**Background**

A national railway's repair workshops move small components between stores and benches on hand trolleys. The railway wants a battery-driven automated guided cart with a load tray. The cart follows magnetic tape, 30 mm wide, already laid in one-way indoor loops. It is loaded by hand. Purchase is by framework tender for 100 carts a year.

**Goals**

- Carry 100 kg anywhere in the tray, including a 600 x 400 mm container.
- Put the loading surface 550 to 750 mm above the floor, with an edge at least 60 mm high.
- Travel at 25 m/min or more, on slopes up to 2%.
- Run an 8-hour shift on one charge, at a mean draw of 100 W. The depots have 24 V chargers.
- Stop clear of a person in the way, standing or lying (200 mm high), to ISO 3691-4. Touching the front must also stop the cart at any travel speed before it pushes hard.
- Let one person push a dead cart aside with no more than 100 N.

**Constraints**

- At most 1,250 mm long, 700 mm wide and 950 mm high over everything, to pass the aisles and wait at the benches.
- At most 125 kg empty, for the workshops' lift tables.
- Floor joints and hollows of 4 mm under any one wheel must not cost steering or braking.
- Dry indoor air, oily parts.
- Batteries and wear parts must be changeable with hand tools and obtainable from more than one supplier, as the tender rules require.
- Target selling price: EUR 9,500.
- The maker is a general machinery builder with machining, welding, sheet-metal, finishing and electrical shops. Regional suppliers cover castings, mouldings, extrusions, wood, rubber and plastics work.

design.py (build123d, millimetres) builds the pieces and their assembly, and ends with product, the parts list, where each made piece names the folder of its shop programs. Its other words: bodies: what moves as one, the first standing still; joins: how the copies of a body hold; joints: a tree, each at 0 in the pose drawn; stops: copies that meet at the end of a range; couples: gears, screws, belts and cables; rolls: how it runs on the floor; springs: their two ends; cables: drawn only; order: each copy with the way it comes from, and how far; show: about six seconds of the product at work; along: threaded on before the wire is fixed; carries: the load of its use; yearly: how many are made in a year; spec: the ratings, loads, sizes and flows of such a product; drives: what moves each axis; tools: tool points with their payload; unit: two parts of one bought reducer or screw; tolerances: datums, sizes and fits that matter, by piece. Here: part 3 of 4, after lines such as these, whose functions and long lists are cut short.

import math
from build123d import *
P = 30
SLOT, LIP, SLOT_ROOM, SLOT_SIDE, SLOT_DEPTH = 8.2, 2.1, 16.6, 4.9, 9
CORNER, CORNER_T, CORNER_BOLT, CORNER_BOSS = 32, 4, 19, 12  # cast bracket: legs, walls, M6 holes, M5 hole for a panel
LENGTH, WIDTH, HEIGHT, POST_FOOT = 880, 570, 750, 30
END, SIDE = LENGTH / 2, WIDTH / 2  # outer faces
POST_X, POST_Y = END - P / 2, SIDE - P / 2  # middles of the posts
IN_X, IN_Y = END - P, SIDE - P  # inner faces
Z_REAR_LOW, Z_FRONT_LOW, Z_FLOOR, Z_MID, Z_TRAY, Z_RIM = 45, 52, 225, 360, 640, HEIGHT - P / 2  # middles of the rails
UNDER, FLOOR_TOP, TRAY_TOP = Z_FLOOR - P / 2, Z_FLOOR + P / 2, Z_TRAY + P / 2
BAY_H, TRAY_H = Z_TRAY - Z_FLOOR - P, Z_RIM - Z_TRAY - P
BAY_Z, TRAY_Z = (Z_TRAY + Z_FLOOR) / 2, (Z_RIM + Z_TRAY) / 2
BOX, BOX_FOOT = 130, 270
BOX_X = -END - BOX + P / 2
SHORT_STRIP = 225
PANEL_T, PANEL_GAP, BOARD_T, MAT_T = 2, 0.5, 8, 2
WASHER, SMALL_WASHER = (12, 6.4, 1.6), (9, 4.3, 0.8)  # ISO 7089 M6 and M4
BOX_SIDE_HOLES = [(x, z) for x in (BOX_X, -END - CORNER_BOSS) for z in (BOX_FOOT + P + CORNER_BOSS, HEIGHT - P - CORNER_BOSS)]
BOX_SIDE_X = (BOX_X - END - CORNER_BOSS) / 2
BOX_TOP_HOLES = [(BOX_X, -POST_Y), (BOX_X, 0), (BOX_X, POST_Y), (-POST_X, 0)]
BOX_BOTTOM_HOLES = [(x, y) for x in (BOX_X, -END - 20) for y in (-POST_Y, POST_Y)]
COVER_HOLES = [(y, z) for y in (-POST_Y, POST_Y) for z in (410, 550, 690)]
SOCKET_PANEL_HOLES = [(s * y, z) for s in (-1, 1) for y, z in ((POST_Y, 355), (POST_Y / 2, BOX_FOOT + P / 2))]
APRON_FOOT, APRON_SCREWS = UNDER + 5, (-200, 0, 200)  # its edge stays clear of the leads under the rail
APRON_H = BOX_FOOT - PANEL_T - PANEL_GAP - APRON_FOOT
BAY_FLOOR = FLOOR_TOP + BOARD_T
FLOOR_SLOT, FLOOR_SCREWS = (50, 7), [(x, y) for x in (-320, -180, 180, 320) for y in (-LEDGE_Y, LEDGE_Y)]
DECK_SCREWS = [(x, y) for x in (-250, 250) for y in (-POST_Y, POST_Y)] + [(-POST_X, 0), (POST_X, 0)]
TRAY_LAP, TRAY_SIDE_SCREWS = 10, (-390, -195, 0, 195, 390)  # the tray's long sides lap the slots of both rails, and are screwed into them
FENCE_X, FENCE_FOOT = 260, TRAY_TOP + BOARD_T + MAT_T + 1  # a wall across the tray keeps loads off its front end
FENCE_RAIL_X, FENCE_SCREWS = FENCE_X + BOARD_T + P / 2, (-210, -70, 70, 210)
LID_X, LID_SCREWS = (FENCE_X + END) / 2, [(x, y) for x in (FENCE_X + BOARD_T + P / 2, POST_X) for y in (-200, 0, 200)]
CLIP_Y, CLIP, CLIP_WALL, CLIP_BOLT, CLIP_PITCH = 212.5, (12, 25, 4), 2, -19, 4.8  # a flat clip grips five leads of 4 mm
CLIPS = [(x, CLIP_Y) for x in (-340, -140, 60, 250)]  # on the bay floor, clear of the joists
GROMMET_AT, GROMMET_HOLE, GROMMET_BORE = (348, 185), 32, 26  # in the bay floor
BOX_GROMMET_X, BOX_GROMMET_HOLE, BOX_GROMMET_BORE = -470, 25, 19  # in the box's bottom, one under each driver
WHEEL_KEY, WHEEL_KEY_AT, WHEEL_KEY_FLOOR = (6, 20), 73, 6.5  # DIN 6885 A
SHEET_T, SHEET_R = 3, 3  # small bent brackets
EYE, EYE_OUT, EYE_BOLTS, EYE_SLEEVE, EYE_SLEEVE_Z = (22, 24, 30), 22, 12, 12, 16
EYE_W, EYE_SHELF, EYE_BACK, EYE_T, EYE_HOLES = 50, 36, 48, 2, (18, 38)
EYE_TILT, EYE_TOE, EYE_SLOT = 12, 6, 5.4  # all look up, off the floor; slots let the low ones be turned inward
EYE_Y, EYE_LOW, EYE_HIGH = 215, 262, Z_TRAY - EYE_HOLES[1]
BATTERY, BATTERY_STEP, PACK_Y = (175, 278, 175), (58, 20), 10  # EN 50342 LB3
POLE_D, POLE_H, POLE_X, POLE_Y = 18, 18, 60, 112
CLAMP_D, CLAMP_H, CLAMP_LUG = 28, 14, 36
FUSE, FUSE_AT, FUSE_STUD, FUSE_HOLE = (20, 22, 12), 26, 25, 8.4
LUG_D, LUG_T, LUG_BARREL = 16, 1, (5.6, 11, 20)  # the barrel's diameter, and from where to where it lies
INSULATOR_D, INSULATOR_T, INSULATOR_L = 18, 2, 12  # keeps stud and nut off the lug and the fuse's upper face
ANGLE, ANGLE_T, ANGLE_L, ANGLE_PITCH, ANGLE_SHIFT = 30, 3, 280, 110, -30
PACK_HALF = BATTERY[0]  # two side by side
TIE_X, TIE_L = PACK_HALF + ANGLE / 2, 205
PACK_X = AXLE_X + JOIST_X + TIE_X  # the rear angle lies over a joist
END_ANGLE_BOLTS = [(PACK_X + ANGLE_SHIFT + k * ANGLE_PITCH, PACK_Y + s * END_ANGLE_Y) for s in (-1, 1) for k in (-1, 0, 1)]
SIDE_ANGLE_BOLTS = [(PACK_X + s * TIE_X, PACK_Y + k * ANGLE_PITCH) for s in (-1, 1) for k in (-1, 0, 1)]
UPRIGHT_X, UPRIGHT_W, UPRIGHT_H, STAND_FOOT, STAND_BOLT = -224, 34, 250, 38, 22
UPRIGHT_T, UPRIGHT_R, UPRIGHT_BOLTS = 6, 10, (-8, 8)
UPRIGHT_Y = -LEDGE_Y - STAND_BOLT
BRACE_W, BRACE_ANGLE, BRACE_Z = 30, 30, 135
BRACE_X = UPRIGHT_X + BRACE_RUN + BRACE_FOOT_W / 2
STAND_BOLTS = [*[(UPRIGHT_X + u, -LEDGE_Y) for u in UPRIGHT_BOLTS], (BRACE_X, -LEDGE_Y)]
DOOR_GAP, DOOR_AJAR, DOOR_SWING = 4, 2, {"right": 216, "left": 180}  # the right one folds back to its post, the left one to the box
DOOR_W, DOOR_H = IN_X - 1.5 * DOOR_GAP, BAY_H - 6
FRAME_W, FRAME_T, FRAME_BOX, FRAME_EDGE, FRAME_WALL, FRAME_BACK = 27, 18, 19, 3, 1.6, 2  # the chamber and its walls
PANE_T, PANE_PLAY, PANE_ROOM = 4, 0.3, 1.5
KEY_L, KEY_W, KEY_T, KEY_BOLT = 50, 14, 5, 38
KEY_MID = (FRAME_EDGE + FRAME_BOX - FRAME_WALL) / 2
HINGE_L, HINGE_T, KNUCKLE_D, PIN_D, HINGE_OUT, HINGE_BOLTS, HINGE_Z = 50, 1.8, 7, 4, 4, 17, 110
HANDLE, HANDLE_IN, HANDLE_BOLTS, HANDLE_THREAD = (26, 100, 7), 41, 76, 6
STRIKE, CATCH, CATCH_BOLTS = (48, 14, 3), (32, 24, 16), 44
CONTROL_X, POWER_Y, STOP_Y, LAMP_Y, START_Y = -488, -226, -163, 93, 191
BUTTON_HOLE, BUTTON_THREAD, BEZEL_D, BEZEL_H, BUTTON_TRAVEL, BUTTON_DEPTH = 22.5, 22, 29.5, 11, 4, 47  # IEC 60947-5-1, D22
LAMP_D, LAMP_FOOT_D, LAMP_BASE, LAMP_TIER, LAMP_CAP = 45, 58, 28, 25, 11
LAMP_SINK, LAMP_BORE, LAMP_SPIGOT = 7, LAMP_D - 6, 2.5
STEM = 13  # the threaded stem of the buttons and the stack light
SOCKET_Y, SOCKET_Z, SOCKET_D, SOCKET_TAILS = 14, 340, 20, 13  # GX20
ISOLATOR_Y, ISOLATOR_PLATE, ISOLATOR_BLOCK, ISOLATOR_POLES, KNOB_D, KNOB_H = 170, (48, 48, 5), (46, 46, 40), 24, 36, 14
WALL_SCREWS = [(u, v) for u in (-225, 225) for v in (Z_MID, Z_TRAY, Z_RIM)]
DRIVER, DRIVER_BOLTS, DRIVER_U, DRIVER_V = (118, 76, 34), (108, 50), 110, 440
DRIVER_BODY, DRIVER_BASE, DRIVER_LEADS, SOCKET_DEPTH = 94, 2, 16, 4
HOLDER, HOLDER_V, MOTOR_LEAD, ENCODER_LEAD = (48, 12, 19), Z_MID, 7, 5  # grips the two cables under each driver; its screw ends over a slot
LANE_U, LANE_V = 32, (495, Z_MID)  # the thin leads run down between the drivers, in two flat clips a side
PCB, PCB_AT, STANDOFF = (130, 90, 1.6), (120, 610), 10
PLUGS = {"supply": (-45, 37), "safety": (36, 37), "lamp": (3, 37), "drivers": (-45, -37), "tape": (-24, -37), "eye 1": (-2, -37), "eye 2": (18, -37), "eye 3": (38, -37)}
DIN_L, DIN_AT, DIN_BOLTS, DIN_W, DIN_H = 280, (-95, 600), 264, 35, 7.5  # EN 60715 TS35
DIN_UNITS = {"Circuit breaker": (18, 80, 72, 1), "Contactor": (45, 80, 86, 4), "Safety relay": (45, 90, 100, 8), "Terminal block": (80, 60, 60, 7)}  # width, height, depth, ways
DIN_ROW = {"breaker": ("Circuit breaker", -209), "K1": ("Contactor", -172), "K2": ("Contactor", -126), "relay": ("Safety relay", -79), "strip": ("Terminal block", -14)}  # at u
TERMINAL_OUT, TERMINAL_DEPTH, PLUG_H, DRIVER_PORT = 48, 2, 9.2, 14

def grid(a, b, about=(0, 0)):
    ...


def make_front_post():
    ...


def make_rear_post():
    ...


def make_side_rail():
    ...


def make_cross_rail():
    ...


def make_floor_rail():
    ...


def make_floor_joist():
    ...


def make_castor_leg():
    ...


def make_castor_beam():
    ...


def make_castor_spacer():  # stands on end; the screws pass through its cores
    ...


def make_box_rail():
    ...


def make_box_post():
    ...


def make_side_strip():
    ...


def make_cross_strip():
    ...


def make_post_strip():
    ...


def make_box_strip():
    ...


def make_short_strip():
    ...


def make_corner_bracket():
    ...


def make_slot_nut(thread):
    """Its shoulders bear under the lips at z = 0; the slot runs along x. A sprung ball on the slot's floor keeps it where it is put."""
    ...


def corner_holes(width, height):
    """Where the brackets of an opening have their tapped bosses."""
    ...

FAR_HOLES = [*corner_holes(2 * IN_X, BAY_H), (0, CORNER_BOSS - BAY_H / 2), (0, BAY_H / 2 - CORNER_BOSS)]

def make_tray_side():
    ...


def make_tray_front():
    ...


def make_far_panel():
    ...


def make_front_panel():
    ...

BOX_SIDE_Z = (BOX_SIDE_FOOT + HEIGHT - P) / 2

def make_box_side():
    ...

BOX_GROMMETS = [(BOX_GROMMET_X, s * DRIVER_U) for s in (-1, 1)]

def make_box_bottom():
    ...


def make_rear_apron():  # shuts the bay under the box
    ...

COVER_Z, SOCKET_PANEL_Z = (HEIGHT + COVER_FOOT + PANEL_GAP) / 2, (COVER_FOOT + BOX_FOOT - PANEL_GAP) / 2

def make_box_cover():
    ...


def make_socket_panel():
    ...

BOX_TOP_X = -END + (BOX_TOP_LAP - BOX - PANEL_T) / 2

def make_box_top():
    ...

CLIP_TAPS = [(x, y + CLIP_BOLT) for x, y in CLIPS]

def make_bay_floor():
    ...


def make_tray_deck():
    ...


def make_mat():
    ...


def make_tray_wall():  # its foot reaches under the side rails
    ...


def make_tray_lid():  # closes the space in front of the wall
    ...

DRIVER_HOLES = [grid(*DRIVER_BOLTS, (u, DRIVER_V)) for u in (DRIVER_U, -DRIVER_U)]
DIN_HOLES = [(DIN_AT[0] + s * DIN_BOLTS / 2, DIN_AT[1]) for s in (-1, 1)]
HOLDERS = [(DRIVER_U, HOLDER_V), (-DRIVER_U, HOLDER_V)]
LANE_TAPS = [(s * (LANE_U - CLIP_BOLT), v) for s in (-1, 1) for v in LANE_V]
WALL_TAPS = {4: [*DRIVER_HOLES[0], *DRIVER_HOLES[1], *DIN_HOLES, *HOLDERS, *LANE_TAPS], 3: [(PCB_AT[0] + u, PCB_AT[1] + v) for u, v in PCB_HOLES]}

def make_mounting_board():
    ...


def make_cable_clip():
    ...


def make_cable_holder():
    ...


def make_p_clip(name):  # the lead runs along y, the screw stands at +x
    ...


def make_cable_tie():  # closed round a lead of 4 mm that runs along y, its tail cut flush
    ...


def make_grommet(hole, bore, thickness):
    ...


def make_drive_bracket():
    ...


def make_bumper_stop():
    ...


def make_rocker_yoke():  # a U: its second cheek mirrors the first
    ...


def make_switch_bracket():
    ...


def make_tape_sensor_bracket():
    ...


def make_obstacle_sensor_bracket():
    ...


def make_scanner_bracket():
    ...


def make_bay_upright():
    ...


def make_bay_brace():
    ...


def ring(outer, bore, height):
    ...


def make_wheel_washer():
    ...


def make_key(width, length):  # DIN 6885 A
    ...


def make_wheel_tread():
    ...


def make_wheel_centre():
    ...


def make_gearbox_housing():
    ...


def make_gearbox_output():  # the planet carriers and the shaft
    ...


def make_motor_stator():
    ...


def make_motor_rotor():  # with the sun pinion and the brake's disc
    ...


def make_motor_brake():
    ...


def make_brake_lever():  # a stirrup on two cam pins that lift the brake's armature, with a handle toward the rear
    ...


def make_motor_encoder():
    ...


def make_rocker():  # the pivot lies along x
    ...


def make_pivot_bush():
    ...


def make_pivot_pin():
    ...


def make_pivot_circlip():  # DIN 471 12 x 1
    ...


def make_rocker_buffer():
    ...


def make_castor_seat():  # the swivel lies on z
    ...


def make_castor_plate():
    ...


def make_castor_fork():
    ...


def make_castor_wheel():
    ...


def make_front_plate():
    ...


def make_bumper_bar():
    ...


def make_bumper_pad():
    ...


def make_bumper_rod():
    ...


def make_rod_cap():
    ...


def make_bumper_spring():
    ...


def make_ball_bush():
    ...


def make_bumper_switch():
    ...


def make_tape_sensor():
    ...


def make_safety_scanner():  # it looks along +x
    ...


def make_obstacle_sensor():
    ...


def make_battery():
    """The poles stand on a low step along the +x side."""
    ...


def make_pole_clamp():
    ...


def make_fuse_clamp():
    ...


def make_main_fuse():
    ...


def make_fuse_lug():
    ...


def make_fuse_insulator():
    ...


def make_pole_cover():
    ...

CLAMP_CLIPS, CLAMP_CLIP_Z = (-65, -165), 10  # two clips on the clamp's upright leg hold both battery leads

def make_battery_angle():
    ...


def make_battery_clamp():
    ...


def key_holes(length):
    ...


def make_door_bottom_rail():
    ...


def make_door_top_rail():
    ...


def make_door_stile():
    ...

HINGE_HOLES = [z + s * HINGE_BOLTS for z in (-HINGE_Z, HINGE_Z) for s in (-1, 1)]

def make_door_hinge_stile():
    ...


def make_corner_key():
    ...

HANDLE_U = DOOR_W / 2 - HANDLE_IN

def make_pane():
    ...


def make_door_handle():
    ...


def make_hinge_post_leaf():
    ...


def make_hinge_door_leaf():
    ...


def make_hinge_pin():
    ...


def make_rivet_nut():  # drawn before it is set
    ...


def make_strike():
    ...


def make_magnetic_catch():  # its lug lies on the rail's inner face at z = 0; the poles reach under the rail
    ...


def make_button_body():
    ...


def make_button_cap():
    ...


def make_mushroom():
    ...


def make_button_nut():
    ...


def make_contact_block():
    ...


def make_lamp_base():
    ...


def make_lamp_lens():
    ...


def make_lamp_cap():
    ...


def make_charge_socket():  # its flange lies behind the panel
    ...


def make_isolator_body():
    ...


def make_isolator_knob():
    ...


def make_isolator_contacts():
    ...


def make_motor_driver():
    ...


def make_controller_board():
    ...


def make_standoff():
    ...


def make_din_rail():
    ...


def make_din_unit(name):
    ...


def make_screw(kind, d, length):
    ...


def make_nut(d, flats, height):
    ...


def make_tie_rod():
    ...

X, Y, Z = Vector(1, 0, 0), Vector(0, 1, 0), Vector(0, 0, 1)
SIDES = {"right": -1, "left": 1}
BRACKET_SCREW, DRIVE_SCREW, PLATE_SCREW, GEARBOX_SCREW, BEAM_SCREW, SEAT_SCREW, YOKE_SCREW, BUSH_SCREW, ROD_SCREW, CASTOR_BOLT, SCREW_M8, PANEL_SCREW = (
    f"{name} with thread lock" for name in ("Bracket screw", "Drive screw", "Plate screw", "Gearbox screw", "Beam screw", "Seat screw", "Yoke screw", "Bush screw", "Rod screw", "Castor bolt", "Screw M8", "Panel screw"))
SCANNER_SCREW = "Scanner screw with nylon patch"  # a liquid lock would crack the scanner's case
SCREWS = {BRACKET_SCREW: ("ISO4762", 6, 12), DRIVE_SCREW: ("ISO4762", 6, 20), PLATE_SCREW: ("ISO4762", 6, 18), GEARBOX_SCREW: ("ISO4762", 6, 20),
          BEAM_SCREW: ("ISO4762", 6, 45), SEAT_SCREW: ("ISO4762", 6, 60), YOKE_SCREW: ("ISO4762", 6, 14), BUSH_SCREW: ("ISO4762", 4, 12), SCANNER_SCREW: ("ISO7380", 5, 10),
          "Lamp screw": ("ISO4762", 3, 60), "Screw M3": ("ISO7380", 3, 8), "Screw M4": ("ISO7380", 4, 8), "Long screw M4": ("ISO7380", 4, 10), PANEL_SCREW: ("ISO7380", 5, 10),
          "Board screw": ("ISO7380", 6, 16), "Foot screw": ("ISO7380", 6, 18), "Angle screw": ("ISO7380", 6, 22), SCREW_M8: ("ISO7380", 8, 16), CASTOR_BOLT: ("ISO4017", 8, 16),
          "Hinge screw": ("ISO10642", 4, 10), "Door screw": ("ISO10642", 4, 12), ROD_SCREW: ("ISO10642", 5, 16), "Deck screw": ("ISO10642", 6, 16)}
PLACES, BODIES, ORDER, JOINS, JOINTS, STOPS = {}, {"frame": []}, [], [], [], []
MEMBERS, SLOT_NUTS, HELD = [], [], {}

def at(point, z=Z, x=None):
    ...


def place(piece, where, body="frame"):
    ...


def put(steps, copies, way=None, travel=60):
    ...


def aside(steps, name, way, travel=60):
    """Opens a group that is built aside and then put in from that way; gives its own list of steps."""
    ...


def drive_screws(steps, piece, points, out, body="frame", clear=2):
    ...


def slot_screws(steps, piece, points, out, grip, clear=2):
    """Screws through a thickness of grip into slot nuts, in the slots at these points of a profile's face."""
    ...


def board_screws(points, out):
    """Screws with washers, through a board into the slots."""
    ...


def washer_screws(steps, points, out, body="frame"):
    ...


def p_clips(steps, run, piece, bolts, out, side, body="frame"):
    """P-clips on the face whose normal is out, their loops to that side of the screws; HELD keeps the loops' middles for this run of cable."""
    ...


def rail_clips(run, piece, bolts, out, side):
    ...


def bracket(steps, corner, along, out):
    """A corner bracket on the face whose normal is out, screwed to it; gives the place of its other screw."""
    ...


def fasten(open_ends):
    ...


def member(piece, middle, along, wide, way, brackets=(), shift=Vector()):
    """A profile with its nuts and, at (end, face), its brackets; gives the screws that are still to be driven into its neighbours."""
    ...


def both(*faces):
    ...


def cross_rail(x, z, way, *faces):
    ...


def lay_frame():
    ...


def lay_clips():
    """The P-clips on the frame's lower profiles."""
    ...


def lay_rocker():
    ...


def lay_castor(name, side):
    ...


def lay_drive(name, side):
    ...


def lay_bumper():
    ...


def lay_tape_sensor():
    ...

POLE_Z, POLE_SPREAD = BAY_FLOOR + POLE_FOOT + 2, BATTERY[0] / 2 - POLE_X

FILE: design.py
def lay_bay():
    steps = aside(ORDER, "bay floor", Z, 540)
    floor = put(steps, place("Bay floor", Pos(0, 0, FLOOR_TOP)))
    JOINS.append([put(steps, place("Grommet", Pos(*GROMMET_AT, FLOOR_TOP)), Z, 20), floor, "snap"])
    put(steps, [place("Cable clip", Pos(x, y, BAY_FLOOR)) for x, y in CLIPS], Z, 20)
    drive_screws(steps, "Long screw M4", [(x, y, BAY_FLOOR + CLIP_WALL) for x, y in CLIP_TAPS], Z)
    put(steps, [place("Battery angle", at((PACK_X + ANGLE_SHIFT, PACK_Y + s * BATTERY[1] / 2, BAY_FLOOR), X * s, Y * s)) for s in (-1, 1)], Z)
    drive_screws(steps, "Angle screw", [(x, y, BAY_FLOOR + ANGLE_T) for x, y in END_ANGLE_BOLTS], Z)
    put(steps, [place("Washer M6", at((x, y, FLOOR_TOP), -Z)) for x, y in END_ANGLE_BOLTS], -Z, 20)
    put(steps, [place("Lock nut M6", at((x, y, FLOOR_TOP - WASHER[2]), -Z)) for x, y in END_ANGLE_BOLTS], -Z, 20)
    board_screws([(x, y, FLOOR_TOP) for x, y in FLOOR_SCREWS], Z)
    put(ORDER, [place("Battery angle", at((PACK_X + s * PACK_HALF, PACK_Y, BAY_FLOOR), Y * -s, X * s)) for s in (-1, 1)], Z)
    slot_screws(ORDER, "Foot screw", [(x, y, FLOOR_TOP) for x, y in SIDE_ANGLE_BOLTS if y != PACK_Y], Z, BOARD_T + ANGLE_T)
    ties = [Vector(PACK_X + s * TIE_X, PACK_Y, FLOOR_TOP) for s in (-1, 1)]
    SLOT_NUTS.extend((6, tie, Z) for tie in ties)
    put(ORDER, [place("Tie rod", Pos(tie + Z * (TIE_L - SLOT_DEPTH + 2))) for tie in ties], Z, 30)
    put(ORDER, [place("Nut M6", Pos(tie + Z * (BOARD_T + ANGLE_T))) for tie in ties], Z, TIE_L)
    for s in (-1, 1):
        battery = put(ORDER, place("Battery", at((PACK_X + s * BATTERY[0] / 2, PACK_Y, BAY_FLOOR), Z, X * -s)), Z, 200)
        for end in (-1, 1):
            clamp = place("Fuse clamp" if (s, end) == (-1, 1) else "Pole clamp", at((PACK_X + s * POLE_SPREAD, PACK_Y + end * POLE_Y, POLE_Z), Z, Y * -end))
            JOINS.append([put(ORDER, clamp, Z, 30), battery, "clamp"])
    stud = Vector(PACK_X - POLE_SPREAD, PACK_Y + POLE_Y - FUSE_AT, POLE_Z + CLAMP_H)
    for piece, thick in (("Main fuse", FUSE[2]), ("Fuse lug", LUG_T), ("Fuse insulator", INSULATOR_T), ("Washer M6", WASHER[2]), ("Nut M6", 0)):
        put(ORDER, place(piece, at(stud, Z, -Y)), Z, 40)
        stud += Z * thick
    JOINS.append([put(ORDER, place("Pole cover", at((stud.X, stud.Y + FUSE_AT, POLE_Z), Z, -Y)), Z), "Fuse clamp-1", "clamp"])
    corner = Vector(PACK_X, PACK_Y - ANGLE / 2, BAY_FLOOR + BATTERY[2])
    steps = aside(ORDER, "battery clamp", Z)
    put(steps, place("Battery clamp", at(corner, X, Y)))
    bolts = [corner + Vector(x, 0, CLAMP_CLIP_Z) for x in CLAMP_CLIPS]
    p_clips(steps, "battery clamp", "Bundle clip", [bolt + Y * ANGLE_T for bolt in bolts], Y, Z)
    put(steps, [place("Nut M4", at(bolt, -Y)) for bolt in bolts], -Y, 20)
    put(ORDER, [place("Lock nut M6", Pos(tie + Z * (BOARD_T + BATTERY[2] + ANGLE_T))) for tie in ties], Z, 20)
    steps = aside(ORDER, "bay stand", Z)
    put(steps, place("Bay upright", Pos(UPRIGHT_X, UPRIGHT_Y, BAY_FLOOR)))
    put(steps, place("Bay brace", Pos(BRACE_X, UPRIGHT_Y - SHEET_T, BAY_FLOOR)), -Y)
    drive_screws(steps, "Foot screw", [(UPRIGHT_X, UPRIGHT_Y - SHEET_T, BAY_FLOOR + BRACE_Z)], -Y)
    put(steps, place("Lock nut M6", at((UPRIGHT_X, UPRIGHT_Y + UPRIGHT_T, BAY_FLOOR + BRACE_Z), Y)), Y, 20)
    *upright_feet, brace_foot = [(x, y, FLOOR_TOP) for x, y in STAND_BOLTS]
    slot_screws(ORDER, "Angle screw", upright_feet, Z, BOARD_T + UPRIGHT_T)
    slot_screws(ORDER, "Foot screw", [brace_foot], Z, BOARD_T + SHEET_T)


DOOR_X = IN_X - DOOR_GAP - DOOR_W / 2


def lay_tray():
    fasten(member("Side rail", (0, -POST_Y, Z_TRAY), X, Y, -Y, both(Z)))
    fasten(member("Side rail", (0, POST_Y, Z_TRAY), X, Y, Y, both(Z, -Z)))
    bracket(ORDER, Vector(-CORNER_BOSS, POST_Y, FLOOR_TOP), X, Z)  # these two carry the middle of the far panel
    bracket(ORDER, Vector(-CORNER_BOSS, POST_Y, Z_TRAY - P / 2), X, -Z)
    fasten(cross_rail(POST_X, Z_TRAY, X, Z, -Z))
    rail_clips("upper eye, far rail", "Lead clip", [(260, POST_Y, Z_TRAY - P / 2)], -Z, -Y)
    rail_clips("upper eye, front rail", "Lead clip", [(POST_X, y, Z_TRAY - P / 2) for y in (170, 70)], -Z, -X)
    fasten(cross_rail(-POST_X, Z_TRAY, -X, Z))
    fasten(cross_rail(0, Z_TRAY, Z, X, -X))
    for s in (-1, 1):
        put(ORDER, place("Magnetic catch", at((s * DOOR_X, -IN_Y, Z_TRAY), Y, -X)), Y)
        slot_screws(ORDER, PANEL_SCREW, [(s * DOOR_X + k * CATCH_BOLTS / 2, -IN_Y, Z_TRAY) for k in (-1, 1)], Y, 3)
    deck = put(ORDER, place("Tray deck", Pos(0, 0, TRAY_TOP)), Z, 120)
    slot_screws(ORDER, "Deck screw", [(x, y, TRAY_TOP) for x, y in DECK_SCREWS], Z, BOARD_T)
    JOINS.append([put(ORDER, place("Mat", Pos(0, 0, TRAY_TOP + BOARD_T)), Z, 120), deck, "rests"])
    put(ORDER, place("Tray wall", at((FENCE_X + BOARD_T, 0, FENCE_FOOT), -X, -Y)), Z, 120)  # before the rim's side rails, which lie over its foot
    for s in (-1, 1):
        fasten(member("Side rail", (0, s * POST_Y, Z_RIM), X, Y, Z, both(-Z)))
    for s in (-1, 1):
        fasten(cross_rail(s * POST_X, Z_RIM, Z, -Z))
    for x, y in grid(2 * IN_X, 2 * IN_Y):
        fasten([bracket(ORDER, Vector(x, y, Z_RIM), X * -math.copysign(1, x), Y * -math.copysign(1, y))])
    fasten(cross_rail(FENCE_RAIL_X, Z_RIM, Z, X))
    slot_screws(ORDER, "Deck screw", [(FENCE_X + BOARD_T, y, Z_RIM) for y in FENCE_SCREWS], -X, BOARD_T)


def wall(u, v, out=0):
    """A point over the hidden face of the mounting board."""
    return Vector(-END - BOARD_T - out, -u, v)


def lay_mounting_board():
    on = lambda u, v, out=0: at(wall(u, v, out), -X, -Y)
    steps = aside(ORDER, "mounting board", -X, 140)
    put(steps, place("Mounting board", on(0, 0, -BOARD_T)))
    put(steps, [place("Motor driver", on(u, DRIVER_V)) for u in (DRIVER_U, -DRIVER_U)], -X)
    drive_screws(steps, "Long screw M4", [wall(u, v, DRIVER_BASE) for holes in DRIVER_HOLES for u, v in holes], -X)
    put(steps, [place("Cable holder", on(u, v)) for u, v in HOLDERS], -X)
    drive_screws(steps, "Long screw M4", [wall(u, v, CLIP_WALL) for u, v in HOLDERS], -X, clear=HOLDER[2])
    put(steps, [place("Cable clip", at(wall(s * LANE_U, v), -X, Z * s)) for s in (-1, 1) for v in LANE_V], -X, 20)
    drive_screws(steps, "Long screw M4", [wall(u, v, CLIP_WALL) for u, v in LANE_TAPS], -X)
    put(steps, [place("Standoff", on(u, v)) for u, v in WALL_TAPS[3]], -X, 20)
    put(steps, place("Controller board", on(*PCB_AT, STANDOFF)), -X)
    drive_screws(steps, "Screw M3", [wall(u, v, STANDOFF + PCB[2]) for u, v in WALL_TAPS[3]], -X)
    rail = put(steps, place("DIN rail", on(*DIN_AT)), -X)
    washer_screws(steps, [wall(u, v, 1) for u, v in DIN_HOLES], -X)
    for name, u in DIN_ROW.values():
        JOINS.append([put(steps, place(name, on(u, DIN_AT[1])), -X), rail, "snap"])
    board_screws([wall(u, v, -BOARD_T) for u, v in WALL_SCREWS], -X)


def lay_box():
    for s in (-1, 1):
        fasten(member("Box rail", (-END - BOX / 2, s * POST_Y, BOX_FOOT + P / 2), X, Y, Y * s, [(1, Z)]))
        fasten(member("Box rail", (-END - BOX / 2, s * POST_Y, Z_RIM), X, Y, Y * s, [(1, -Z)]))
        fasten(member("Box post", (BOX_X, s * POST_Y, (HEIGHT + BOX_FOOT) / 2), Z, X, Y * s, both(X)))
    fasten(cross_rail(BOX_X, BOX_FOOT + P / 2, -X, Z))
    fasten(cross_rail(BOX_X, Z_RIM, -X, -Z))
    steps = aside(ORDER, "box bottom", -Z)
    bottom = put(steps, place("Box bottom", at((-END - BOX / 2, 0, BOX_FOOT), -Z, X)))
    JOINS.extend([grommet, bottom, "snap"] for grommet in put(steps, [place("Box grommet", Pos(x, y, BOX_FOOT - PANEL_T)) for x, y in BOX_GROMMETS], Z, 20))
    slot_screws(ORDER, PANEL_SCREW, [(x, y, BOX_FOOT) for x, y in BOX_BOTTOM_HOLES], -Z, PANEL_T)
    put(ORDER, place("Rear apron", at((-END, 0, APRON_FOOT + APRON_H / 2), -X, -Y)), -Z, 80)
    slot_screws(ORDER, PANEL_SCREW, [(-END, y, Z_FLOOR) for y in APRON_SCREWS], -X, PANEL_T)
    top = HEIGHT + PANEL_T
    steps = aside(ORDER, "box top", Z, 80)
    put(steps, place("Box top", Pos(BOX_TOP_X, 0, HEIGHT)))
    for kind, y in (("Power button", POWER_Y), ("Start button", START_Y), ("Emergency stop", STOP_Y)):
        name = kind.lower()
        fixed, moving = put(steps, [place(f"{kind} body", Pos(CONTROL_X, y, top)), place(f"{kind} head", Pos(CONTROL_X, y, top), name)], Z, 30)
        put(steps, place(f"{kind} nut", at((CONTROL_X, y, HEIGHT), -Z)), -Z, 20)
        put(steps, place(f"{kind} contacts", Pos(CONTROL_X, y, top)), -Z, 20)
        JOINTS.append({"name": name, "type": "slide", "on": "frame", "moves": name, "at": [CONTROL_X, y, top + BEZEL_H], "axis": [0, 0, -1], "range": [0, BUTTON_TRAVEL],
                       "holds_by": [moving, fixed]})
    tiers = {"Stack light base": 0, "Green lamp": LAMP_BASE, "Red lamp": LAMP_BASE + LAMP_TIER, "Stack light cap": LAMP_BASE + 2 * LAMP_TIER}
    put(steps, [place(piece, Pos(CONTROL_X, LAMP_Y, top + z)) for piece, z in tiers.items()], Z)
    drive_screws(steps, "Lamp screw", [(CONTROL_X, LAMP_Y, top + tiers["Stack light cap"] + LAMP_CAP - LAMP_SINK)], Z, clear=LAMP_SINK + 2)
    put(steps, place("Stack light nut", at((CONTROL_X, LAMP_Y, HEIGHT), -Z)), -Z, 20)
    slot_screws(ORDER, PANEL_SCREW, [(x, y, HEIGHT) for x, y in BOX_TOP_HOLES], Z, PANEL_T)
    drive_screws(ORDER, SCREW_M8, [(-POST_X, s * POST_Y, top) for s in (-1, 1)], Z)

def lay_door(name, side, angle):
    """side: +1 if it hangs on the front post; it stands open by angle."""
    body = f"{name} door"
    pin = Vector(side * (IN_X - DOOR_GAP / 2), -SIDE - HINGE_OUT, BAY_Z)
    across, back = (X * -side).rotate(Axis.Z, side * angle), Y.rotate(Axis.Z, side * angle)
    spot = lambda u, z, depth=0: pin + across * (DOOR_GAP / 2 + DOOR_W / 2 + u) + back * (HINGE_OUT + depth) + Z * z  # from the middle of the door's front
    frame_bar = lambda piece, u, z, inward: place(piece, at(spot(u, z), inward.cross(back), inward), body)
    for z in (-HINGE_Z, HINGE_Z):
        put(ORDER, place("Hinge post leaf", at(pin + Z * z, Z * side, X * side)), X * -side, 30)
    slot_screws(ORDER, "Hinge screw", [(side * IN_X, -POST_Y, BAY_Z + z) for z in HINGE_HOLES], X * -side, HINGE_T)
    ORDER.append({"group": body, "steps": (steps := [])})

    def keys(into, up):
        for end in (-1, 1):
            x, y = across * -end, Z * -up
            depth = FRAME_T - FRAME_BACK - (KEY_T if x.cross(y).dot(back) > 0 else 0)
            put(into, place("Corner key", at(spot(end * DOOR_W / 2, up * DOOR_H / 2, depth), x.cross(y), x), body), -x)
        drive_screws(into, "Screw M4", [spot(u, up * (DOOR_H / 2 - KEY_MID), FRAME_T) for u in key_holes(DOOR_W)], back, body)

    def rivet_nuts(into, bar, points, out):
        JOINS.extend([nut, bar, "crimp"] for nut in put(into, [place("Rivet nut", at(p, out), body) for p in points], out, 20))

    put(steps, frame_bar("Door bottom rail", 0, -DOOR_H / 2, Z))
    keys(steps, -1)
    stile = aside(steps, f"{body} hinge stile", Z)
    rivet_nuts(stile, put(stile, frame_bar("Door hinge stile", -DOOR_W / 2, 0, across)), [spot(-DOOR_W / 2, z, FRAME_T / 2) for z in HINGE_HOLES], -across)
    put(stile, [place("Hinge door leaf", at(pin + Z * z, Z * side, -across), body) for z in (-HINGE_Z, HINGE_Z)], -across, 30)
    drive_screws(stile, "Door screw", [spot(-DOOR_W / 2 - HINGE_T, z, FRAME_T / 2) for z in HINGE_HOLES], -across, body)
    put(steps, frame_bar("Door stile", DOOR_W / 2, 0, -across), Z)
    pane_front, pane_z = FRAME_WALL + PANE_PLAY, -PANE_ROOM / 2
    put(steps, place("Pane", at(spot(0, pane_z, pane_front + PANE_T), -back, across), body), Z, DOOR_H)
    head = aside(steps, f"{body} head", Z)
    strike_holes = [spot(s * HINGE_BOLTS, DOOR_H / 2 - KEY_MID, FRAME_T) for s in (-1, 1)]
    rivet_nuts(head, put(head, frame_bar("Door top rail", 0, DOOR_H / 2, -Z)), strike_holes, back)
    strike = put(head, place("Strike", at(spot(0, DOOR_H / 2 - KEY_MID, FRAME_T), back, across), body), back)
    drive_screws(head, "Door screw", [p + back * STRIKE[2] for p in strike_holes], back, body)
    keys(head, 1)
    drive_screws(steps, "Screw M4", [spot(s * (DOOR_W / 2 - KEY_MID), z, FRAME_T) for s in (-1, 1) for z in key_holes(DOOR_H)], back, body)
    put(steps, place("Door handle", at(spot(HANDLE_U, pane_z, pane_front), -back, back.cross(Z)), body), -back)
    washer_screws(steps, [spot(HANDLE_U, pane_z + s * HANDLE_BOLTS / 2, pane_front + PANE_T) for s in (-1, 1)], back, body)
    ORDER.append({"put": ["@" + body], "path": [list(across * (DOOR_GAP - 0.5)), list(back * -60)]})  # past the knuckles, then into them
    put(ORDER, [place("Hinge pin", Pos(pin + Z * (z + HINGE_L / 2))) for z in (-HINGE_Z, HINGE_Z)], Z, HINGE_L + 2)
    JOINTS.append({"name": body, "type": "hinge", "on": "frame", "moves": body, "at": list(pin), "axis": [0, 0, side], "range": [-angle, DOOR_SWING[name] - angle], "holds_by": "hand"})  # shut, its magnet holds it
    STOPS.append({"joint": body, "at": -angle, "between": [strike, f"Magnetic catch-{2 if side > 0 else 1}"]})


def lay_obstacle_sensor(steps, y, z, x):
    own = aside(steps, f"obstacle sensor {len(PLACES.get('Obstacle sensor', [])) + 1}", X)
    shelf = at((x, y, z), Z, -Y) * Rot(EYE_TILT, 0, 0)
    foot, up = shelf * Pos(0, EYE_OUT, EYE_T) * Rot(0, 0, -EYE_TOE * y / EYE_Y), Plane(shelf).z_dir
    put(own, place("Obstacle sensor bracket", shelf))
    put(own, place("Obstacle sensor", foot), Plane(foot).y_dir)
    drive_screws(own, "Screw M3", [(foot * Pos(s * EYE_BOLTS / 2, 0, -EYE_T)).position for s in (-1, 1)], -up)
    return [Vector(x, y + s * EYE_HOLES[0], z + EYE_HOLES[1]) for s in (-1, 1)]


def lay_panel(piece, middle, out, holes):
    right = Z.cross(out)
    put(ORDER, place(piece, at(middle, out, right)), out)
    drive_screws(ORDER, PANEL_SCREW, [Vector(middle) + right * u + Z * v + out * PANEL_T for u, v in holes], out)


def lay_panels():
    steps = aside(ORDER, "front panel", X)
    put(steps, place("Front panel", at((END, 0, BAY_Z), X, Y)))
    for y in (-EYE_Y, EYE_Y):
        holes = lay_obstacle_sensor(steps, y, EYE_LOW, END + PANEL_T)
        drive_screws(steps, PANEL_SCREW, [p + X * EYE_T for p in holes], X)
        put(steps, [place("Nut M5", at(p - X * PANEL_T, -X)) for p in holes], -X, 20)
    drive_screws(ORDER, PANEL_SCREW, [(END + PANEL_T, y, BAY_Z + z) for y, z in corner_holes(2 * IN_Y, BAY_H)], X)
    slot_screws(ORDER, PANEL_SCREW, lay_obstacle_sensor(ORDER, 0, EYE_HIGH, END), X, EYE_T)
    lay_panel("Tray front", (END, 0, TRAY_Z), X, corner_holes(2 * IN_Y, TRAY_H))
    put(ORDER, place("Tray lid", Pos(LID_X, 0, HEIGHT)), Z)
    slot_screws(ORDER, PANEL_SCREW, [(x, y, HEIGHT) for x, y in LID_SCREWS], Z, PANEL_T)
    lay_panel("Far panel", (0, SIDE, BAY_Z), Y, FAR_HOLES)
    for s in (-1, 1):
        put(ORDER, place("Tray side", at((0, s * SIDE, TRAY_Z), Y * s, X * -s)), Y * s)
        slot_screws(ORDER, PANEL_SCREW, [(x, s * SIDE, z) for x in TRAY_SIDE_SCREWS for z in (Z_TRAY, Z_RIM)], Y * s, PANEL_T)
        put(ORDER, place("Box side", at((BOX_SIDE_X, s * SIDE, BOX_SIDE_Z), Y * s, X * -s)), Y * s)
        slot_screws(ORDER, PANEL_SCREW, [(x, s * SIDE, z) for x, z in BOX_SIDE_HOLES if x == BOX_X], Y * s, PANEL_T)
        drive_screws(ORDER, PANEL_SCREW, [(x, s * (SIDE + PANEL_T), z) for x, z in BOX_SIDE_HOLES if x != BOX_X], Y * s)
    rear = lambda y, z, out=0: at((-END - BOX - out, y, z), -X, -Y)
    steps = aside(ORDER, "socket panel", -X, 80)
    put(steps, place("Socket panel", rear(0, SOCKET_PANEL_Z)))
    put(steps, place("Charge socket", rear(SOCKET_Y, SOCKET_Z)), X, 30)
    put(steps, place("Charge socket nut", rear(SOCKET_Y, SOCKET_Z, PANEL_T)), -X, 20)
    isolator = rear(ISOLATOR_Y, SOCKET_Z, PANEL_T)
    fixed, moving = put(steps, [place("Isolator body", isolator), place("Isolator knob", isolator, "isolator")], -X, 30)
    put(steps, place("Isolator nut", at((-END - BOX, ISOLATOR_Y, SOCKET_Z), X)), X, 20)
    put(steps, place("Isolator contacts", isolator), X, 20)
    JOINTS.append({"name": "isolator", "type": "hinge", "on": "frame", "moves": "isolator", "at": list(isolator.position), "axis": [1, 0, 0], "range": [0, 90], "holds_by": [moving, fixed]})  # the unit's own detent
    slot_screws(ORDER, PANEL_SCREW, [(-END - BOX, y, z) for y, z in SOCKET_PANEL_HOLES], -X, PANEL_T)
    put(ORDER, place("Box cover", rear(0, COVER_Z)), -X)
    slot_screws(ORDER, PANEL_SCREW, [(-END - BOX, y, z) for y, z in COVER_HOLES], -X, PANEL_T)


LOOP_Y = PACK_Y - BATTERY[1] / 2 - 8  # two sensor leads hang in loops round the batteries
TIED_RUN = Vector(-25, LOOP_Y - 6, 285), Vector(80, LOOP_Y - 6, 366), Vector(115, LOOP_Y - 6, 393)  # the tie sits at the middle one


def lay_cable_tie():
    start, tie, _ = TIED_RUN
    ORDER.append({"put": [place("Cable tie", at(tie, (tie - start).cross(Y), Y))], "in_place": "tied"})


def host(point):
    """The profile whose slot holds this point."""
    for k, (middle, along, wide, length, width, steps) in enumerate(MEMBERS):
        off = point - middle
        if abs(off.dot(along)) < length / 2 and abs(off.dot(wide)) < width / 2 and abs(off.dot(along.cross(wide))) < P / 2:
            return along, steps


def lay_strips():
    strips = [("Cross strip", (END, 0, Z_RIM), X), ("Cross strip", (-POST_X, 0, FLOOR_TOP), Z)]
    for s in (-1, 1):
        strips += [("Side strip", (0, s * SIDE, Z_FLOOR), Y * s)] + [("Box strip", (-END - BOX / 2, s * SIDE, z), Y * s) for z in (BOX_FOOT + P / 2, Z_RIM)]
        strips += [("Side strip", (0, s * POST_Y, HEIGHT), Z), ("Post strip", (-POST_X, s * SIDE, (HEIGHT + POST_FOOT) / 2), Y * s), ("Short strip", (END, s * (IN_Y - SHORT_STRIP / 2), Z_TRAY), X)]
    for piece, point, out in strips:
        along, steps = host(Vector(point) - out * LIP)
        JOINS.append([put(steps, place(piece, at(point, along, out.cross(along))), out, 10), steps[0]["put"][0], "snap"])


def lay_slot_nuts():
    for thread, point, out in SLOT_NUTS:
        along, steps = host(point - out * LIP)
        steps[1]["put"].append(place(f"Slot nut M{thread}", at(point - out * LIP, out, along)))


lay_frame()
lay_clips()
lay_rocker()
for name, side in SIDES.items():
    lay_drive(name, side)
    lay_castor(name, side)
lay_bumper()
lay_tape_sensor()
lay_bay()
lay_tray()
lay_mounting_board()
lay_box()
lay_door("right", 1, 0)
lay_door("left", -1, DOOR_AJAR)
lay_panels()
lay_cable_tie()
lay_strips()
lay_slot_nuts()


def copies(piece, shape):
    return [where * shape for where in PLACES[piece]]


def screws(piece):
    return copies(piece, make_screw(*SCREWS[piece]))


if __name__ == "__main__":
    assembly = Compound(children=[
        *copies("Rear post", make_rear_post()),  # Rear post
        *copies("Cross rail", make_cross_rail()),  # Cross rail
        *copies("Corner bracket", make_corner_bracket()),  # Corner bracket
        *copies("Floor rail", make_floor_rail()),  # Floor rail
        *copies("Front post", make_front_post()),  # Front post
        *copies("Floor joist", make_floor_joist()),  # Floor joist
        *copies("Castor leg", make_castor_leg()),  # Castor leg
        *copies("Castor beam", make_castor_beam()),  # Castor beam
        *copies("Bumper stop", make_bumper_stop()),  # Bumper stop
        *copies("Rocker yoke", make_rocker_yoke()),  # Rocker yoke
        *copies("Rocker", make_rocker()),  # Rocker
        *copies("Pivot bush", make_pivot_bush()),  # Pivot bush
        *copies("Rocker buffer", make_rocker_buffer()),  # Rocker buffer
        *copies("Pivot pin", make_pivot_pin()),  # Pivot pin
        *copies("Pivot circlip", make_pivot_circlip()),  # Pivot circlip
        *copies("Castor seat", make_castor_seat()),  # Castor seat
        *copies("Castor spacer", make_castor_spacer()),  # Castor spacer
        *copies("Castor plate", make_castor_plate()),  # Castor plate
        *copies("Castor fork", make_castor_fork()),  # Castor fork
        *copies("Castor wheel", make_castor_wheel()),  # Castor wheel
        *copies("Gearbox housing", make_gearbox_housing()),  # Gearbox housing
        *copies("Gearbox output", make_gearbox_output()),  # Gearbox output
        *copies("Motor stator", make_motor_stator()),  # Motor stator
        *copies("Motor rotor", make_motor_rotor()),  # Motor rotor
        *copies("Motor brake", make_motor_brake()),  # Motor brake
        *copies("Motor encoder", make_motor_encoder()),  # Motor encoder
        *copies("Brake lever", make_brake_lever()),  # Brake lever
        *copies("Drive bracket", make_drive_bracket()),  # Drive bracket
        *copies("Wheel key", make_key(*WHEEL_KEY)),  # Wheel key
        *copies("Wheel centre", make_wheel_centre()),  # Wheel centre
        *copies("Wheel tread", make_wheel_tread()),  # Wheel tread
        *copies("Wheel washer", make_wheel_washer()),  # Wheel washer
        *copies("Switch bracket", make_switch_bracket()),  # Switch bracket
        *copies("Bumper switch", make_bumper_switch()),  # Bumper switch
        *copies("Switch nut", make_nut(12, 18, 6)),  # Switch nut
        *copies("Safety scanner", make_safety_scanner()),  # Safety scanner
        *copies("Scanner bracket", make_scanner_bracket()),  # Scanner bracket
        *copies("Front plate", make_front_plate()),  # Front plate
        *copies("Ball bush", make_ball_bush()),  # Ball bush
        *copies("Bumper spring", make_bumper_spring()),  # Bumper spring
        *copies("Bumper bar", make_bumper_bar()),  # Bumper bar
        *copies("Bumper rod", make_bumper_rod()),  # Bumper rod
        *copies("Bumper pad", make_bumper_pad()),  # Bumper pad
        *copies("Rod cap", make_rod_cap()),  # Rod cap
        *copies("Tape sensor bracket", make_tape_sensor_bracket()),  # Tape sensor bracket
        *copies("Tape sensor", make_tape_sensor()),  # Tape sensor
        *copies("Bay floor", make_bay_floor()),  # Bay floor
        *copies("Grommet", make_grommet(GROMMET_HOLE, GROMMET_BORE, BOARD_T)),  # Grommet
        *copies("Box grommet", make_grommet(BOX_GROMMET_HOLE, BOX_GROMMET_BORE, PANEL_T)),  # Box grommet
        *copies("Lead clip", make_p_clip("Lead clip")),  # Lead clip
        *copies("Bundle clip", make_p_clip("Bundle clip")),  # Bundle clip
        *copies("Cable tie", make_cable_tie()),  # Cable tie
        *copies("Cable clip", make_cable_clip()),  # Cable clip
        *copies("Cable holder", make_cable_holder()),  # Cable holder
        *copies("Battery angle", make_battery_angle()),  # Battery angle
        *copies("Washer M6", ring(*WASHER)),  # Washer M6
        *copies("Washer M4", ring(*SMALL_WASHER)),  # Washer M4
        *copies("Lock nut M6", make_nut(6, 10, 7)),  # Lock nut M6
        *copies("Tie rod", make_tie_rod()),  # Tie rod
        *copies("Nut M6", make_nut(6, 10, 5.2)),  # Nut M6
        *copies("Battery", make_battery()),  # Battery
        *copies("Pole clamp", make_pole_clamp()),  # Pole clamp
        *copies("Fuse clamp", make_fuse_clamp()),  # Fuse clamp
        *copies("Main fuse", make_main_fuse()),  # Main fuse
        *copies("Pole cover", make_pole_cover()),  # Pole cover
        *copies("Fuse lug", make_fuse_lug()),  # Fuse lug
        *copies("Fuse insulator", make_fuse_insulator()),  # Fuse insulator
        *copies("Rivet nut", make_rivet_nut()),  # Rivet nut
        *copies("Rear apron", make_rear_apron()),  # Rear apron
        *copies("Battery clamp", make_battery_clamp()),  # Battery clamp
        *copies("Bay upright", make_bay_upright()),  # Bay upright
        *copies("Bay brace", make_bay_brace()),  # Bay brace
        *copies("Side rail", make_side_rail()),  # Side rail
        *copies("Magnetic catch", make_magnetic_catch()),  # Magnetic catch
        *copies("Tray deck", make_tray_deck()),  # Tray deck
        *copies("Mat", make_mat()),  # Mat
        *copies("Tray wall", make_tray_wall()),  # Tray wall
        *copies("Tray lid", make_tray_lid()),  # Tray lid
        *copies("Mounting board", make_mounting_board()),  # Mounting board
        *copies("Motor driver", make_motor_driver()),  # Motor driver
        *copies("Standoff", make_standoff()),  # Standoff
        *copies("Controller board", make_controller_board()),  # Controller board
        *copies("DIN rail", make_din_rail()),  # DIN rail
        *copies("Circuit breaker", make_din_unit("Circuit breaker")),  # Circuit breaker
        *copies("Contactor", make_din_unit("Contactor")),  # Contactor
        *copies("Safety relay", make_din_unit("Safety relay")),  # Safety relay
        *copies("Terminal block", make_din_unit("Terminal block")),  # Terminal block
        *copies("Box rail", make_box_rail()),  # Box rail
        *copies("Box post", make_box_post()),  # Box post
        *copies("Box bottom", make_box_bottom()),  # Box bottom
        *copies("Box top", make_box_top()),  # Box top
        *copies("Power button body", make_button_body()),  # Power button body
        *copies("Power button head", make_button_cap()),  # Power button head
        *copies("Power button nut", make_button_nut()),  # Power button nut
        *copies("Power button contacts", make_contact_block()),  # Power button contacts
        *copies("Start button body", make_button_body()),  # Start button body
        *copies("Start button head", make_button_cap()),  # Start button head
        *copies("Start button nut", make_button_nut()),  # Start button nut
        *copies("Start button contacts", make_contact_block()),  # Start button contacts
        *copies("Emergency stop body", make_button_body()),  # Emergency stop body
        *copies("Emergency stop head", make_mushroom()),  # Emergency stop head
        *copies("Emergency stop nut", make_button_nut()),  # Emergency stop nut
        *copies("Emergency stop contacts", make_contact_block()),  # Emergency stop contacts
        *copies("Stack light base", make_lamp_base()),  # Stack light base
        *copies("Green lamp", make_lamp_lens()),  # Green lamp
        *copies("Red lamp", make_lamp_lens()),  # Red lamp
        *copies("Stack light cap", make_lamp_cap()),  # Stack light cap
        *copies("Stack light nut", make_button_nut()),  # Stack light nut
        *copies("Hinge post leaf", make_hinge_post_leaf()),  # Hinge post leaf
        *copies("Door bottom rail", make_door_bottom_rail()),  # Door bottom rail
        *copies("Corner key", make_corner_key()),  # Corner key
        *copies("Door hinge stile", make_door_hinge_stile()),  # Door hinge stile
        *copies("Door stile", make_door_stile()),  # Door stile
        *copies("Pane", make_pane()),  # Pane
        *copies("Door top rail", make_door_top_rail()),  # Door top rail
        *copies("Door handle", make_door_handle()),  # Door handle
        *copies("Strike", make_strike()),  # Strike
        *copies("Hinge door leaf", make_hinge_door_leaf()),  # Hinge door leaf
        *copies("Hinge pin", make_hinge_pin()),  # Hinge pin
        *copies("Front panel", make_front_panel()),  # Front panel
        *copies("Obstacle sensor bracket", make_obstacle_sensor_bracket()),  # Obstacle sensor bracket
        *copies("Obstacle sensor", make_obstacle_sensor()),  # Obstacle sensor
        *copies("Nut M5", make_nut(5, 8, 4.7)),  # Nut M5
        *copies("Nut M4", make_nut(4, 7, 3.2)),  # Nut M4
        *copies("Tray front", make_tray_front()),  # Tray front
        *copies("Far panel", make_far_panel()),  # Far panel
        *copies("Tray side", make_tray_side()),  # Tray side
        *copies("Box side", make_box_side()),  # Box side
        *copies("Box cover", make_box_cover()),  # Box cover
        *copies("Socket panel", make_socket_panel()),  # Socket panel
        *copies("Isolator body", make_isolator_body()),  # Isolator body
        *copies("Isolator knob", make_isolator_knob()),  # Isolator knob
        *copies("Isolator contacts", make_isolator_contacts()),  # Isolator contacts
        *copies("Isolator nut", make_button_nut()),  # Isolator nut
        *copies("Charge socket", make_charge_socket()),  # Charge socket
        *copies("Charge socket nut", make_nut(SOCKET_D, 23, 2)),  # Charge socket nut
        *copies("Cross strip", make_cross_strip()),  # Cross strip
        *copies("Side strip", make_side_strip()),  # Side strip
        *copies("Box strip", make_box_strip()),  # Box strip
        *copies("Post strip", make_post_strip()),  # Post strip
        *copies("Short strip", make_short_strip()),  # Short strip
        *copies("Slot nut M6", make_slot_nut(6)),  # Slot nut M6
        *copies("Slot nut M5", make_slot_nut(5)),  # Slot nut M5
        *copies("Slot nut M4", make_slot_nut(4)),  # Slot nut M4
        *screws(BRACKET_SCREW),  # Bracket screw with thread lock
        *screws(DRIVE_SCREW),  # Drive screw with thread lock
        *screws(PLATE_SCREW),  # Plate screw with thread lock
        *screws(CASTOR_BOLT),  # Castor bolt with thread lock
        *screws(GEARBOX_SCREW),  # Gearbox screw with thread lock
        *screws(BEAM_SCREW),  # Beam screw with thread lock
        *screws(SEAT_SCREW),  # Seat screw with thread lock
        *screws(YOKE_SCREW),  # Yoke screw with thread lock
        *screws(SCREW_M8),  # Screw M8 with thread lock
        *screws(PANEL_SCREW),  # Panel screw with thread lock
        *screws(SCANNER_SCREW),  # Scanner screw with nylon patch
        *screws(BUSH_SCREW),  # Bush screw with thread lock
        *screws(ROD_SCREW),  # Rod screw with thread lock
        *screws("Angle screw"),  # Angle screw
        *screws("Board screw"),  # Board screw
        *screws("Foot screw"),  # Foot screw
        *screws("Deck screw"),  # Deck screw
        *screws("Long screw M4"),  # Long screw M4
        *screws("Screw M3"),  # Screw M3
        *screws("Screw M4"),  # Screw M4
        *screws("Lamp screw"),  # Lamp screw
        *screws("Hinge screw"),  # Hinge screw
        *screws("Door screw"),  # Door screw
    ])

# ================================================================ cables
# Rails
#   24 V battery: two 12 V 60 Ah batteries in series, 30 A fuse on the plus pole (its stud is insulated from the lug), 6 mm2 leads, isolator on the rear panel, 25 A breaker
#   24 V drives:  through the 32 A contactors K1 and K2 in series and a 15 A fuse to each driver; 5.5 A each at rated torque, 11 A at peak, leads of 2 x 1.5 mm2
#   24 V logic:   from K1's input (its terminals 2 and 3 are bridged) through a 3 A fuse and the power button to the safety relay and the controller board; 1.8 A with coils, brakes and scanner
#   24 V charge:  from the socket through a 10 A fuse, 2 x 1.5 mm2; the isolator cuts it off too
#   5 V:          converter on the controller board, 0.5 A, for the microcontroller and the RS-485 lines
# Terminal strip: the lower level is minus throughout; on the upper level
#   ways 1, 4, 6: bridged; K2's output on 1, the drivers behind their fuses on 4 and 6
#   ways 3, 5:    bridged; the feed and, behind its fuse, the charge socket on 3, the power button behind its fuse on 5
#   ways 2, 7:    bridged; the power button's second core and the safety relay on 2, the controller board on 7
# Safety relay: any stop drops K1, K2 and both brake coils at once, each by an output of its own
#   upper 1, 2:   coil and mirror contact of K2 and K1; a welded contactor blocks the next start
#   upper 3, 4:   emergency stop, two channels; start button, the monitored reset that every stop but the scanner's needs
#   upper 6, 8:   plug "safety" (it reports ready, start and slow, and the board feeds 24 V to its run input; without that the brakes hold the parked cart); supply
#   lower 1, 2:   the encoders' signals, from the drivers; over 0.15 m/s with the warning field taken for 0.6 s is a stop
#   lower 3:      pilot contacts of the charge socket; no start while the charger's plug bridges them
#   lower 4, 8:   brakes, 0.3 A each, and the switches of their hand levers; a pulled lever frees the wheel without power, and stops the drives
#   lower 5, 7:   bumper switches, which trip within 6 mm
#   lower 6:      safety scanner: supply, two channels and its warning output; the cart goes on 2 s after the field is clear
# Other loads and inputs
#   motors, encoders:  one driver each; three phases in a 7 mm cable, the encoder in a 5 mm one; the drivers take their speed over RS-485 (plug "drivers"), capped at 25 m/min
#   obstacle sensors:  plugs "eye 1" to "eye 3" (left, right, upper), not safety rated; they switch at 840 mm, short of the floor, which the low cones meet at 915
#                      across the cart's width they see what stands from 55 mm up to the rim, 700 mm ahead of the pad
#                      each halts the cart in 155 mm, and the halt holds until the start button is pressed, whether the echo stays or not
#   tape sensor:       plug "tape" (24 V, RS-485); stack light and buzzer: plug "lamp"
# Stopping: 0.09 s for relay and brakes, then 0.9 m/s2, the grip of the two drive wheels with the payload at the front of the tray
#   the scanner's plane is set 171 mm above the floor at the end of its protective field; a lying person is 200 high (ISO 3691-4)
#   its warning field, 1.2 m ahead of the pad, slows the cart from 0.42 to 0.15 m/s
#   its protective field is 650 wide and reaches 350 ahead of the pad; from 0.42 m/s the cart stops in 159 mm, with the scanner's 0.06 s
#   the bumper is the last guard: from 0.15 m/s the cart stops in 26 mm, and 34 mm of stroke are left when its switches trip; it does not cover full speed
# A cable to a unit holds all its cores, and is drawn to one terminal

CABLES = []
BLACK_LEAD, RED_LEAD, GREY_LEAD = "black rubber", "#b01818 plastic", "dark grey plastic"


def marked(*points, **marks):
    """Corners with a bend's radius of their own, or that ride on another body than the frame."""
    return [{"at": point, **marks} for point in points]


def cable(d, finish, *corners):
    """Straight runs between the corners, joined by bends of four diameters' radius where there is room."""
    corners = [{"radius": 4 * d, "body": "frame", **(c if isinstance(c, dict) else {"at": c})} for c in corners]
    points = [Vector(c["at"]) for c in corners]
    runs = [b - a for a, b in zip(points, points[1:])]
    ways = [run.normalized() for run in runs]
    cuts = [0, *[c["radius"] * math.tan(math.radians(a.get_angle(b)) / 2) for c, a, b in zip(corners[1:], ways, ways[1:])], 0]
    room = [min(1, (run.length - 1) / (a + b)) if a + b else 1 for run, a, b in zip(runs, cuts, cuts[1:])]
    through = [(corners[0], points[0], ways[0])]
    for k in range(1, len(runs)):
        cut = cuts[k] * min(room[k - 1], room[k])
        if cut > 0.01:
            through.append((corners[k], points[k] - ways[k - 1] * cut, ways[k - 1]))
        through.append((corners[k], points[k] + ways[k] * cut, ways[k]))
    through.append((corners[-1], points[-1], ways[-1]))
    CABLES.append({"d": d, "finish": finish, "through": [[c["body"], [round(v, 2) for v in point], [round(v, 3) for v in way]] for c, point, way in through]})


def terminal(unit, pole, end, reach):
    """A terminal on top (1) or underneath (-1), and the point that lies reach in front of its unit's middle."""
    name, u = DIN_ROW[unit]
    width, height, _, ways = DIN_UNITS[name]
    u += (pole - 0.5) * width / ways - width / 2
    return wall(u, DIN_AT[1] + end * (height / 2 - TERMINAL_DEPTH), TERMINAL_OUT), wall(u, DIN_AT[1] + end * reach, TERMINAL_OUT)


def plug(name, out):
    u, v = PCB_AT[0] + PLUGS[name][0], PCB_AT[1] + PLUGS[name][1]
    return wall(u, v, STANDOFF + PCB[2] + PLUG_H), wall(u, v, out)


def down_from(ends, z, out=None):
    """From a terminal or plug straight down the box to this height, in the lane that lies so far out."""
    last = ends[-1]
    lane = [] if out is None else [wall(-last.Y, last.Z - 30, out)]
    return *ends, *lane, Vector((lane or ends)[-1].X, last.Y, z)


def lane(side, k, top, foot):
    """Down the mounting board, in place k of the two flat clips on this side."""
    return [wall(k * CLIP_PITCH - side * LANE_U, v, CLIP[2] / 2) for v in (top, foot)]


def along_floor(k, start, end):
    """In place k of the flat clips on the bay floor."""
    return [Vector(x, CLIP_Y + k * CLIP_PITCH, BAY_FLOOR + CLIP[2] / 2) for x in (start, end)]


def clipped(run, way, before, after, off=Vector()):
    """Straight through the P-clips of a run, from so far before the first to so far after the last."""
    return HELD[run][0] - way * before + off, HELD[run][-1] + way * after + off


def through_floor(angle, above, below):
    spot = Vector(GROMMET_AT) + Vector(GROMMET_BORE / 2 - 5, 0).rotate(Axis.Z, angle)
    return spot + Z * above, spot + Z * below


BUNDLE = {"motor": (-2.5, 0), "encoder": (3.5, 0), "over": (1.3, 3.8), "under": (1.3, -3.8)}  # across and up, from the middle of the clip


def through_box(name, seat, after):
    """Down through the box's grommet, and forward through the clip under the rear rail; from there the drive's leads have slack for the rocker."""
    across, up = BUNDLE[seat]
    middle = HELD[f"{name} drive"][0] + Vector(0, across, up)
    bend = Vector(BOX_GROMMET_X + up, middle.Y, middle.Z)
    return Vector(bend.X, bend.Y, BOX_FOOT + 18), *marked(bend, radius=26 - up), middle + X * after


def lay_power():
    plus_x, minus_x, lug_z = PACK_X - POLE_SPREAD, PACK_X + POLE_SPREAD, POLE_Z + CLAMP_H / 2
    near, far = PACK_Y - POLE_Y + CLAMP_LUG, PACK_Y + POLE_Y - CLAMP_LUG
    fuse_y, fuse_z = PACK_Y + POLE_Y - FUSE_AT - LUG_BARREL[2], POLE_Z + CLAMP_H + FUSE[2] + LUG_BARREL[0] / 2
    cable(6, BLACK_LEAD, (plus_x, near, lug_z), (plus_x, near + 36, lug_z), (minus_x, near + 36, lug_z), (minus_x, near, lug_z))
    feed, load = [Vector(-END - BOX - PANEL_T + STEM + ISOLATOR_BLOCK[2] - TERMINAL_DEPTH, ISOLATOR_Y + s * ISOLATOR_POLES / 2, SOCKET_Z) for s in (-1, 1)]
    first = HELD["battery clamp"][0].X
    cable(6, RED_LEAD, (plus_x, fuse_y, fuse_z), (plus_x, fuse_y - 20, fuse_z), *clipped("battery clamp", -X, plus_x - first, 55, Y * 3), *clipped("battery leads", -X, 45, 50, Y * 3),
          (feed.X + 46, feed.Y, feed.Z), feed)
    cable(6, RED_LEAD, *terminal("breaker", 1, -1, 120), wall(-load.Y, 410, TERMINAL_OUT), wall(-load.Y, load.Z, TERMINAL_OUT), load)
    cable(6, BLACK_LEAD, (minus_x, far, lug_z), (minus_x, far - 18, lug_z), *clipped("battery clamp", -X, minus_x - first, 55, Y * -3),
          *clipped("battery leads", -X, 45, END + BOARD_T + TERMINAL_OUT - POST_X, Y * -3), *reversed(terminal("strip", 5, -1, 180)))
    link = lambda a, b, d, finish, rise=0: cable(d, finish, *a, *([a[1] - X * rise, b[1] - X * rise] if rise else []), *reversed(b))
    link(terminal("breaker", 1, 1, 65), terminal("K1", 2, 1, 65), 5, RED_LEAD)
    link(terminal("K1", 2, -1, 70), terminal("K2", 2, -1, 70), 5, RED_LEAD)
    link(terminal("K2", 2, 1, 102), terminal("strip", 1, 1, 102), 5, RED_LEAD)
    link(terminal("K1", 3, 1, 95), terminal("strip", 3, 1, 95), 3, RED_LEAD, 24)
    link(terminal("relay", 1, 1, 58), terminal("K2", 3, 1, 58), 3, GREY_LEAD)
    link(terminal("relay", 2, 1, 76), terminal("K1", 4, 1, 76), 3, GREY_LEAD, 20)
    link(terminal("relay", 8, 1, 62), terminal("strip", 2, 1, 62), 3, GREY_LEAD, 20)
    tails = Vector(-END - BOX + SOCKET_TAILS, SOCKET_Y, SOCKET_Z)
    for d, finish, ends, out, z in ((6, BLACK_LEAD, terminal("strip", 3, -1, 60), 72, -3), (3, GREY_LEAD, terminal("relay", 3, -1, 70), 90, 3)):
        cable(d, finish, *down_from(ends, 400, out), wall(-SOCKET_Y, SOCKET_Z + z, out), tails + Z * z)
    port = DRIVER_U - DRIVER_BODY / 2 + SOCKET_DEPTH
    cable(4, GREY_LEAD, *[wall(u, DRIVER_V - DRIVER_LEADS, DRIVER_PORT) for u in (-port, port)])
    for side, pole in ((-1, 6), (1, 4)):
        cable(6, BLACK_LEAD, *terminal("strip", pole, -1, 60), wall(-side * 14, DRIVER_V + 60, DRIVER_PORT), *[wall(-side * u, DRIVER_V + DRIVER_LEADS, DRIVER_PORT) for u in (14, port)])


def driver_socket(side, u, end, reach):
    """A socket on top of a driver (1) or underneath (-1), and the point that lies reach in front of its middle."""
    return [wall(u - side * DRIVER_U, DRIVER_V + end * v, DRIVER_PORT) for v in (DRIVER[1] / 2 - SOCKET_DEPTH, reach)]
